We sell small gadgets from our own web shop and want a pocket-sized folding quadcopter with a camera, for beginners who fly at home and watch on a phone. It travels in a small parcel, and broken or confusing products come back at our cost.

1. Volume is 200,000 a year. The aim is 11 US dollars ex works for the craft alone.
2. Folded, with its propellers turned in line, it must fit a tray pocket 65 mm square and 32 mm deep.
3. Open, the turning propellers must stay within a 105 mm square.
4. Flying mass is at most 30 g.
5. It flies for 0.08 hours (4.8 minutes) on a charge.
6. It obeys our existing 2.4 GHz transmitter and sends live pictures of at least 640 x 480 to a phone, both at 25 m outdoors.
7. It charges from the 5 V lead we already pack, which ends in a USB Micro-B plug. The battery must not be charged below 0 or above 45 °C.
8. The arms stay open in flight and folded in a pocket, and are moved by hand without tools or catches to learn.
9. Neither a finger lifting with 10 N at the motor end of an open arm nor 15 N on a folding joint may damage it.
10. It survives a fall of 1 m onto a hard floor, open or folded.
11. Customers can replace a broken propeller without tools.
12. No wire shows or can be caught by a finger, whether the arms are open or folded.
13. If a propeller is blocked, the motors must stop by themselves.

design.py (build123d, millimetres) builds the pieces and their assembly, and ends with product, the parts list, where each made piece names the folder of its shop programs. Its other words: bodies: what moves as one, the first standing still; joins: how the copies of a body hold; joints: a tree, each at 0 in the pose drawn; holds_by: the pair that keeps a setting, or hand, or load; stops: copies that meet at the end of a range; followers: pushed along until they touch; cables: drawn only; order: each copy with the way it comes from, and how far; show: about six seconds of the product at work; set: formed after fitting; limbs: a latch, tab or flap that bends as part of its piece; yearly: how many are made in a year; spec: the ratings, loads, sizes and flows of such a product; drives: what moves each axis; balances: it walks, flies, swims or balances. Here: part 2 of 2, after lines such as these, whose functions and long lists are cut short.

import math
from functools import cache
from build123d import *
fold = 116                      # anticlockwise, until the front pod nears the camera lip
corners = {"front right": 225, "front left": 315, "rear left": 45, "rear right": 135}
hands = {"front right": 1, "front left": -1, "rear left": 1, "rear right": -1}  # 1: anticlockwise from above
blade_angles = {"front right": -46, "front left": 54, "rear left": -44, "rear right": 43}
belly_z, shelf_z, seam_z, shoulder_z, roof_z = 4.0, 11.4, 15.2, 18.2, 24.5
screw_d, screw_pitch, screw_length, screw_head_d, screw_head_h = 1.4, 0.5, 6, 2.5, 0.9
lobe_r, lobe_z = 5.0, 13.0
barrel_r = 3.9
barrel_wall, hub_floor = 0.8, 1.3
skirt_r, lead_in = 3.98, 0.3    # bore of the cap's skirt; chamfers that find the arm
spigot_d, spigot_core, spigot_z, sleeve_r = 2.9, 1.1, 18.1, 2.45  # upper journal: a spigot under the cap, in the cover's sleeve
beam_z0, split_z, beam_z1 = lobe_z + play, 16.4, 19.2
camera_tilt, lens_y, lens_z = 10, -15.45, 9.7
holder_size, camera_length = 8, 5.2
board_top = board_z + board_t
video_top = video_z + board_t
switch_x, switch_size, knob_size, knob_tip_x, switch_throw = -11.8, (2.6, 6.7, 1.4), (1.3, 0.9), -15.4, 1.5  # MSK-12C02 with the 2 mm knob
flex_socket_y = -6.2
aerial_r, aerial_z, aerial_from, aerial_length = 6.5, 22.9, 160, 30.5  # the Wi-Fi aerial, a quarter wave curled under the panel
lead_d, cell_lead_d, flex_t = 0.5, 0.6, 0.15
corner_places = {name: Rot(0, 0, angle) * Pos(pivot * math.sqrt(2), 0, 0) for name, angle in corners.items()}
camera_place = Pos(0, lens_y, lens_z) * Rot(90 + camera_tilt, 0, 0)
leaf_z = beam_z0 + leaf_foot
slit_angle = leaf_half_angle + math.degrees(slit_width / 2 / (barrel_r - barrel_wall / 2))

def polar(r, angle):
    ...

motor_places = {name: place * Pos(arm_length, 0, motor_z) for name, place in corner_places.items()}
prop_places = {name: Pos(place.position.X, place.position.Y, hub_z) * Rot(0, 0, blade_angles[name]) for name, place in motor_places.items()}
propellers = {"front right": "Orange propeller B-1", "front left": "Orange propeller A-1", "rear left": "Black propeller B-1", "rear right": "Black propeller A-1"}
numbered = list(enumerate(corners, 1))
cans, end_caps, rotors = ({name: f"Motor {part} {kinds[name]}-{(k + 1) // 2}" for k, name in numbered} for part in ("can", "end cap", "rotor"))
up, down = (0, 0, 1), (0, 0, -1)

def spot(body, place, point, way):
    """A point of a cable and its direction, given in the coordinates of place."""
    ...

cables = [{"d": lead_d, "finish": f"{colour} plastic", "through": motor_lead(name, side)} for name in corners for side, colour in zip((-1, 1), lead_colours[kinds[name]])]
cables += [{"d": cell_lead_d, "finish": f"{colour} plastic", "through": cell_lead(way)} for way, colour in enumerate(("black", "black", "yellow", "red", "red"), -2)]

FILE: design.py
# The camera's flex is a flat cable 6.6 wide, given by its thickness
# Camera and socket are both on the centre line, and the bow between them is slack for pushing the tail home.
flex_z, flex_bow_y = video_top + 0.4, -13.4
cables += [{"d": flex_t, "finish": "#c8862a plastic", "through": [spot("frame", camera_place, (0, holder_size / 2, 0.3 - camera_length), (0, 1, 0)),
                                                               ["frame", [0, flex_bow_y + 1.1, seam_z + 0.5], [0, -1, 0.3]],
                                                               ["frame", [0, flex_bow_y, board_top], up],
                                                               ["frame", [0, flex_bow_y + 2.8, flex_z], [0, 1, 0]],
                                                               ["frame", [0, flex_socket_y - 1.95, flex_z], [0, 1, 0]]]}]


def on_aerial(angle, z, way=None):
    return ["frame", [*polar(aerial_r, angle), z], way or [*polar(1, angle - 90), 0]]


# The Wi-Fi aerial, a stiff solid wire, rises from the video board and curls round under the panel, above all copper. The radio's is a chip on the flight board's bare rear edge.
aerial_bend = 3.3 * lead_d
aerial_start = aerial_from - math.degrees(aerial_bend / aerial_r)
aerial_turn = math.degrees((aerial_length - (aerial_z - video_top) - (math.pi / 2 - 1) * aerial_bend) / aerial_r)
cables += [{"d": lead_d, "finish": "grey plastic", "through": [on_aerial(aerial_from, video_top, up), on_aerial(aerial_from, aerial_z - aerial_bend, up),
                                                            *[on_aerial(aerial_start - k * aerial_turn / 4, aerial_z) for k in range(5)]]}]

motor_a = "coreless brushed motor 0615 CW, 3.7 V 0.8 A, 0.8 mm shaft, clockwise with its red lead on plus and blue on minus"
motor_b = "coreless brushed motor 0615 CCW, 3.7 V 0.8 A, 0.8 mm shaft, anticlockwise with its white lead on plus and black on minus"
camera = "camera module OV2640 with on-chip JPEG encoder, 2.8 V, 8 x 8 mm, with 21-way flex"
switch = "slide switch MSK-12C02, SPDT, 12 V 50 mA, 2 mm knob"
black, gloss, orange = "#2c2c31 plastic", "#0b0b0e plastic", "#ffa04a plastic"
flight_plugs = [*[f"Motor plug-{k}" for k, _ in numbered], "Cell plug-1"]
flight_sockets = [*[plug.replace("plug", "socket") for plug in flight_plugs], "Link socket-1"]
leaf_half = polar(barrel_r - barrel_wall / 2, slit_angle)[1]
parked = {name: hands[name] * ((corners[name] + 150 - fold - blade_angles[name] + 90) % 180 - 90) for name in corners}


def from_above(*copies):
    return {"put": list(copies), "from": up, "travel": 25}


def from_below(*copies):
    return {"put": list(copies), "from": down, "travel": 20}


product = {
    "name": "Pocket folding quadcopter",
    "yearly": 200000,
    "pieces": {
        "Lower shell": {"folder": "lower_shell", "material": "ABS", "finish": black},
        "Upper shell": {"folder": "upper_shell", "material": "ABS", "finish": black},
        "Roof panel": {"folder": "roof_panel", "material": "PC", "finish": gloss, "set": True},
        "Camera bezel": {"folder": "camera_bezel", "material": "ABS", "finish": black},
        "Arm": {"folder": "arm", "material": "PA6", "finish": black},
        "Arm cover": {"folder": "arm_cover", "material": "PA6", "finish": black},
        "Orange propeller A": {"folder": "propeller_a", "material": "PP", "finish": orange},
        "Orange propeller B": {"folder": "propeller_b", "material": "PP", "finish": orange},
        "Black propeller A": {"folder": "propeller_a", "material": "PP", "finish": "#3c3c44 plastic"},
        "Black propeller B": {"folder": "propeller_b", "material": "PP", "finish": "#3c3c44 plastic"},
        "Flight board": {"folder": "flight_board", "material": "FR4", "finish": "green plastic"},
        "Video board": {"folder": "video_board", "material": "FR4", "finish": "blue plastic"},
        "Foam pad": {"folder": "foam_pad", "material": "foam", "finish": "white plastic"},
        "Heat pad": {"folder": "heat_pad", "material": "silicone", "finish": "#8aa0c8 plastic"},  # soft ceramic-filled gap filler, 2 W/mK
        "Insulating film": {"folder": "insulating_film", "material": "PET", "finish": "#d89a28 plastic"},
        "Motor can A": {"bought": motor_a, "finish": "chrome", "material": "steel", "grams": 1.3},
        "Motor end cap A": {"bought": motor_a, "finish": "#b8c83c plastic", "material": "PA6", "grams": 0.08},
        "Motor rotor A": {"bought": motor_a, "finish": "stainless steel", "material": "steel", "grams": 0.32},
        "Motor can B": {"bought": motor_b, "finish": "chrome", "material": "steel", "grams": 1.3},
        "Motor end cap B": {"bought": motor_b, "finish": "#b8c83c plastic", "material": "PA6", "grams": 0.08},
        "Motor rotor B": {"bought": motor_b, "finish": "stainless steel", "material": "steel", "grams": 0.32},
        "Camera": {"bought": camera, "finish": "black plastic", "grams": 0.38},
        "Camera glass": {"bought": camera, "finish": "#f07ca8 plastic", "material": "glass", "grams": 0.01},
        "Cell": {"bought": "lithium polymer pouch cell 851819, 3.7 V 200 mAh 25C, with protection circuit, 10k thermistor and leads", "finish": "aluminium", "grams": 5.5},
        "Switch": {"bought": switch, "finish": "stainless steel", "grams": 0.06},
        "Switch knob": {"bought": switch, "finish": "#e8e0c8 plastic", "grams": 0.01},
        "Charge socket": {"bought": "socket USB Micro-B, Molex 105017-0001, 5 V 1.8 A", "finish": "stainless steel", "grams": 0.2},
        "Motor socket": {"bought": "socket Molex Pico-EZmate 78171-0002, 2 ways, 3 A", "finish": "black plastic", "grams": 0.03},
        "Motor plug": {"bought": "plug Molex Pico-EZmate 78172-0002, 2 ways, 3 A", "finish": "white plastic", "grams": 0.02},
        "Cell socket": {"bought": "socket Molex Pico-EZmate 78171-0005, 5 ways, 2 A each", "finish": "black plastic", "grams": 0.06},
        "Cell plug": {"bought": "plug Molex Pico-EZmate 78172-0005, 5 ways, 2 A each", "finish": "white plastic", "grams": 0.05},
        "Link socket": {"bought": "board-to-board socket Hirose DF40C(2.0)-20DS-0.4V, 20 ways, 0.3 A each", "finish": "black plastic", "grams": 0.04},
        "Link plug": {"bought": "board-to-board plug Hirose DF40C-20DP-0.4V, 20 ways, 0.3 A each", "finish": "black plastic", "grams": 0.02},
        "Screw": {"bought": f"pan-head tapping screw for plastics PB {screw_d} x {screw_length}, blunt end", "finish": "zinc steel", "material": "steel", "grams": 0.08,
                  "threads": [{"male": True, "d": screw_d, "pitch": -screw_pitch, "from": [0, 0, 0], "to": [0, 0, -screw_length]}]},
    },
    "bodies": {
        "frame": ["Lower shell-1"],
        **{f"{name} arm": [f"Arm-{k}", f"Arm cover-{k}", cans[name], end_caps[name]] for k, name in numbered},
        **{f"{name} rotor": [rotors[name], propellers[name]] for name in corners},
        "knob": ["Switch knob-1"],
    },
    "joints": [
        *[{"name": f"{name} fold", "type": "hinge", "on": "frame", "moves": f"{name} arm", "at": list((corner_places[name] * Pos(0, 0, split_z)).position), "axis": up,
           "range": [0, fold], "holds_by": [f"Arm-{k}", "Upper shell-1"]} for k, name in numbered],
        *[{"name": f"{name} spin", "type": "hinge", "on": f"{name} arm", "moves": f"{name} rotor", "at": list(prop_places[name].position), "axis": [0, 0, hands[name]]} for name in corners],
        {"name": "power", "type": "slide", "on": "frame", "moves": "knob", "at": [switch_x, switch_throw / 2, board_top + switch_size[2] / 2], "axis": [0, -1, 0],
         "range": [0, switch_throw], "holds_by": ["Switch knob-1", "Switch-1"]},
    ],
    "joins": [
        ["Roof panel-1", "Upper shell-1", "stake"], ["Camera-1", "Camera bezel-1", "glue"],
        ["Foam pad-1", "Lower shell-1", "glue"], ["Cell-1", "Foam pad-1", "glue"], ["Insulating film-1", "Cell-1", "glue"], ["Heat pad-1", "Flight board-1", "glue"],  # self-adhesive
        *[[copy, "Flight board-1", "solder"] for copy in ("Switch-1", "Charge socket-1", *flight_sockets)], ["Link plug-1", "Video board-1", "solder"],
        *[[plug, plug.replace("plug", "socket"), "press"] for plug in [*flight_plugs, "Link plug-1"]],  # each is pushed in and held by its contacts and locking ears
        *[[cans[name], f"Arm-{k}", "press"] for k, name in numbered],  # on crush ribs, and caged between ledge and crown
        *[[f"Arm cover-{k}", f"Arm-{k}", "snap"] for k, _ in numbered],
        *[[propellers[name], rotors[name], "press"] for name in corners],  # on crush flats; fingers pull a broken one off
    ],
    "stops": [
        *[{"joint": f"{name} fold", "at": angle, "between": [f"Arm-{k}", "Upper shell-1"]} for k, name in numbered for angle in (0, fold)],
        *[{"joint": "power", "at": travel, "between": ["Switch knob-1", "Switch-1"]} for travel in (0, switch_throw)],
    ],
    # Each detent is drawn as moulded, 0.2 into its groove. It presses with 0.5 N, and lets go either way at 5.5 to 9.5 mN m: about 0.5 N on the pod.
    "limbs": [{"name": f"{name} detent", "of": f"Arm-{k}", "box": [[-lobe_r, -leaf_half, leaf_z + lead_in], [-sleeve_r, leaf_half, beam_z1]],
               "at": list((corner_places[name] * Pos(barrel_wall / 2 - barrel_r, 0, leaf_z + lead_in)).position), "axis": [*polar(1, corners[name] + 90), 0], "range": [0, 7]} for k, name in numbered],
    "followers": [{"joint": f"{name} detent", "between": [f"{name} detent", "Upper shell-1"], "toward": -1} for k, name in numbered],
    # Estimated for a 0615 motor; each turns one way only. 14,000 rpm a volt and 1.9 ohms: 0.5 mN m at 0.8 A and 30,000 rpm, 1.3 mN m stalled
    "drives": [{"joint": f"{name} spin", "by": [cans[name], rotors[name]], "rated": 0.0005, "peak": 0.0013, "speed": 180000, "brake": False} for name in corners],
    "balances": True,  # it flies
    "cables": cables,
    "order": [
        {"put": ["Lower shell-1"]},
        from_above("Foam pad-1"),
        from_above("Cell-1"),
        {"group": "camera", "steps": [{"put": ["Camera bezel-1"]}, {"put": ["Camera-1", "Camera glass-1"], "from": [0, *polar(1, camera_tilt)], "travel": 10}]},
        from_above("@camera"),
        from_above("Insulating film-1"),
        # Each plug is dropped through its arm's hub before the cover goes on; the leads slip into the post's slit as the arm comes down
        *[step for k, name in numbered for step in (
            {"group": f"{name} arm", "steps": [{"put": [f"Arm-{k}"]}, from_above(cans[name], end_caps[name], rotors[name]), from_above(f"Arm cover-{k}")]},
            from_above(f"@{name} arm"))],
        # Switch and sockets are reflowed with each board's other parts, not put on afterwards
        {"group": "flight", "steps": [{"put": ["Flight board-1"]}, from_below("Charge socket-1"), from_above("Switch-1", "Switch knob-1"), from_above(*flight_sockets)]},
        from_above("@flight"),
        from_above(*flight_plugs),
        from_above("Heat pad-1"),
        # Once the video board is on its plug, the camera's flex is pushed into its socket from the front and the flap is shut
        {"group": "video", "steps": [{"put": ["Video board-1"]}, from_below("Link plug-1")]},
        from_above("@video"),
        {"group": "lid", "steps": [{"put": ["Upper shell-1"]}, from_above("Roof panel-1")]},
        from_above("@lid"),
        from_below(*[f"Screw-{k}" for k, _ in numbered]),
        from_above(*propellers.values()),
    ],
    "show": [
        {"move": {**{f"{name} fold": fold for name in corners}, **{f"{name} spin": parked[name] for name in corners}}, "seconds": 1.3},
        {"move": {f"{name} {joint}": 0 for name in corners for joint in ("fold", "spin")}, "seconds": 1.3},
        {"move": {"power": switch_throw}, "seconds": 0.4},
        {"light": True, "seconds": 0.3},
        {"move": {f"{name} spin": 2880 for name in corners}, "seconds": 3, "steady": True},
    ],
    "spec": {"grams": 23.5, "volts": 3.7, "watts": 7.5, "run_hours": 0.08,
             "loads": [{"joint": "front right fold", "newtons": 15}, {"on": "Arm-1", "newtons": 10, "way": up, "at": list(motor_places["front right"].position)}]},
}
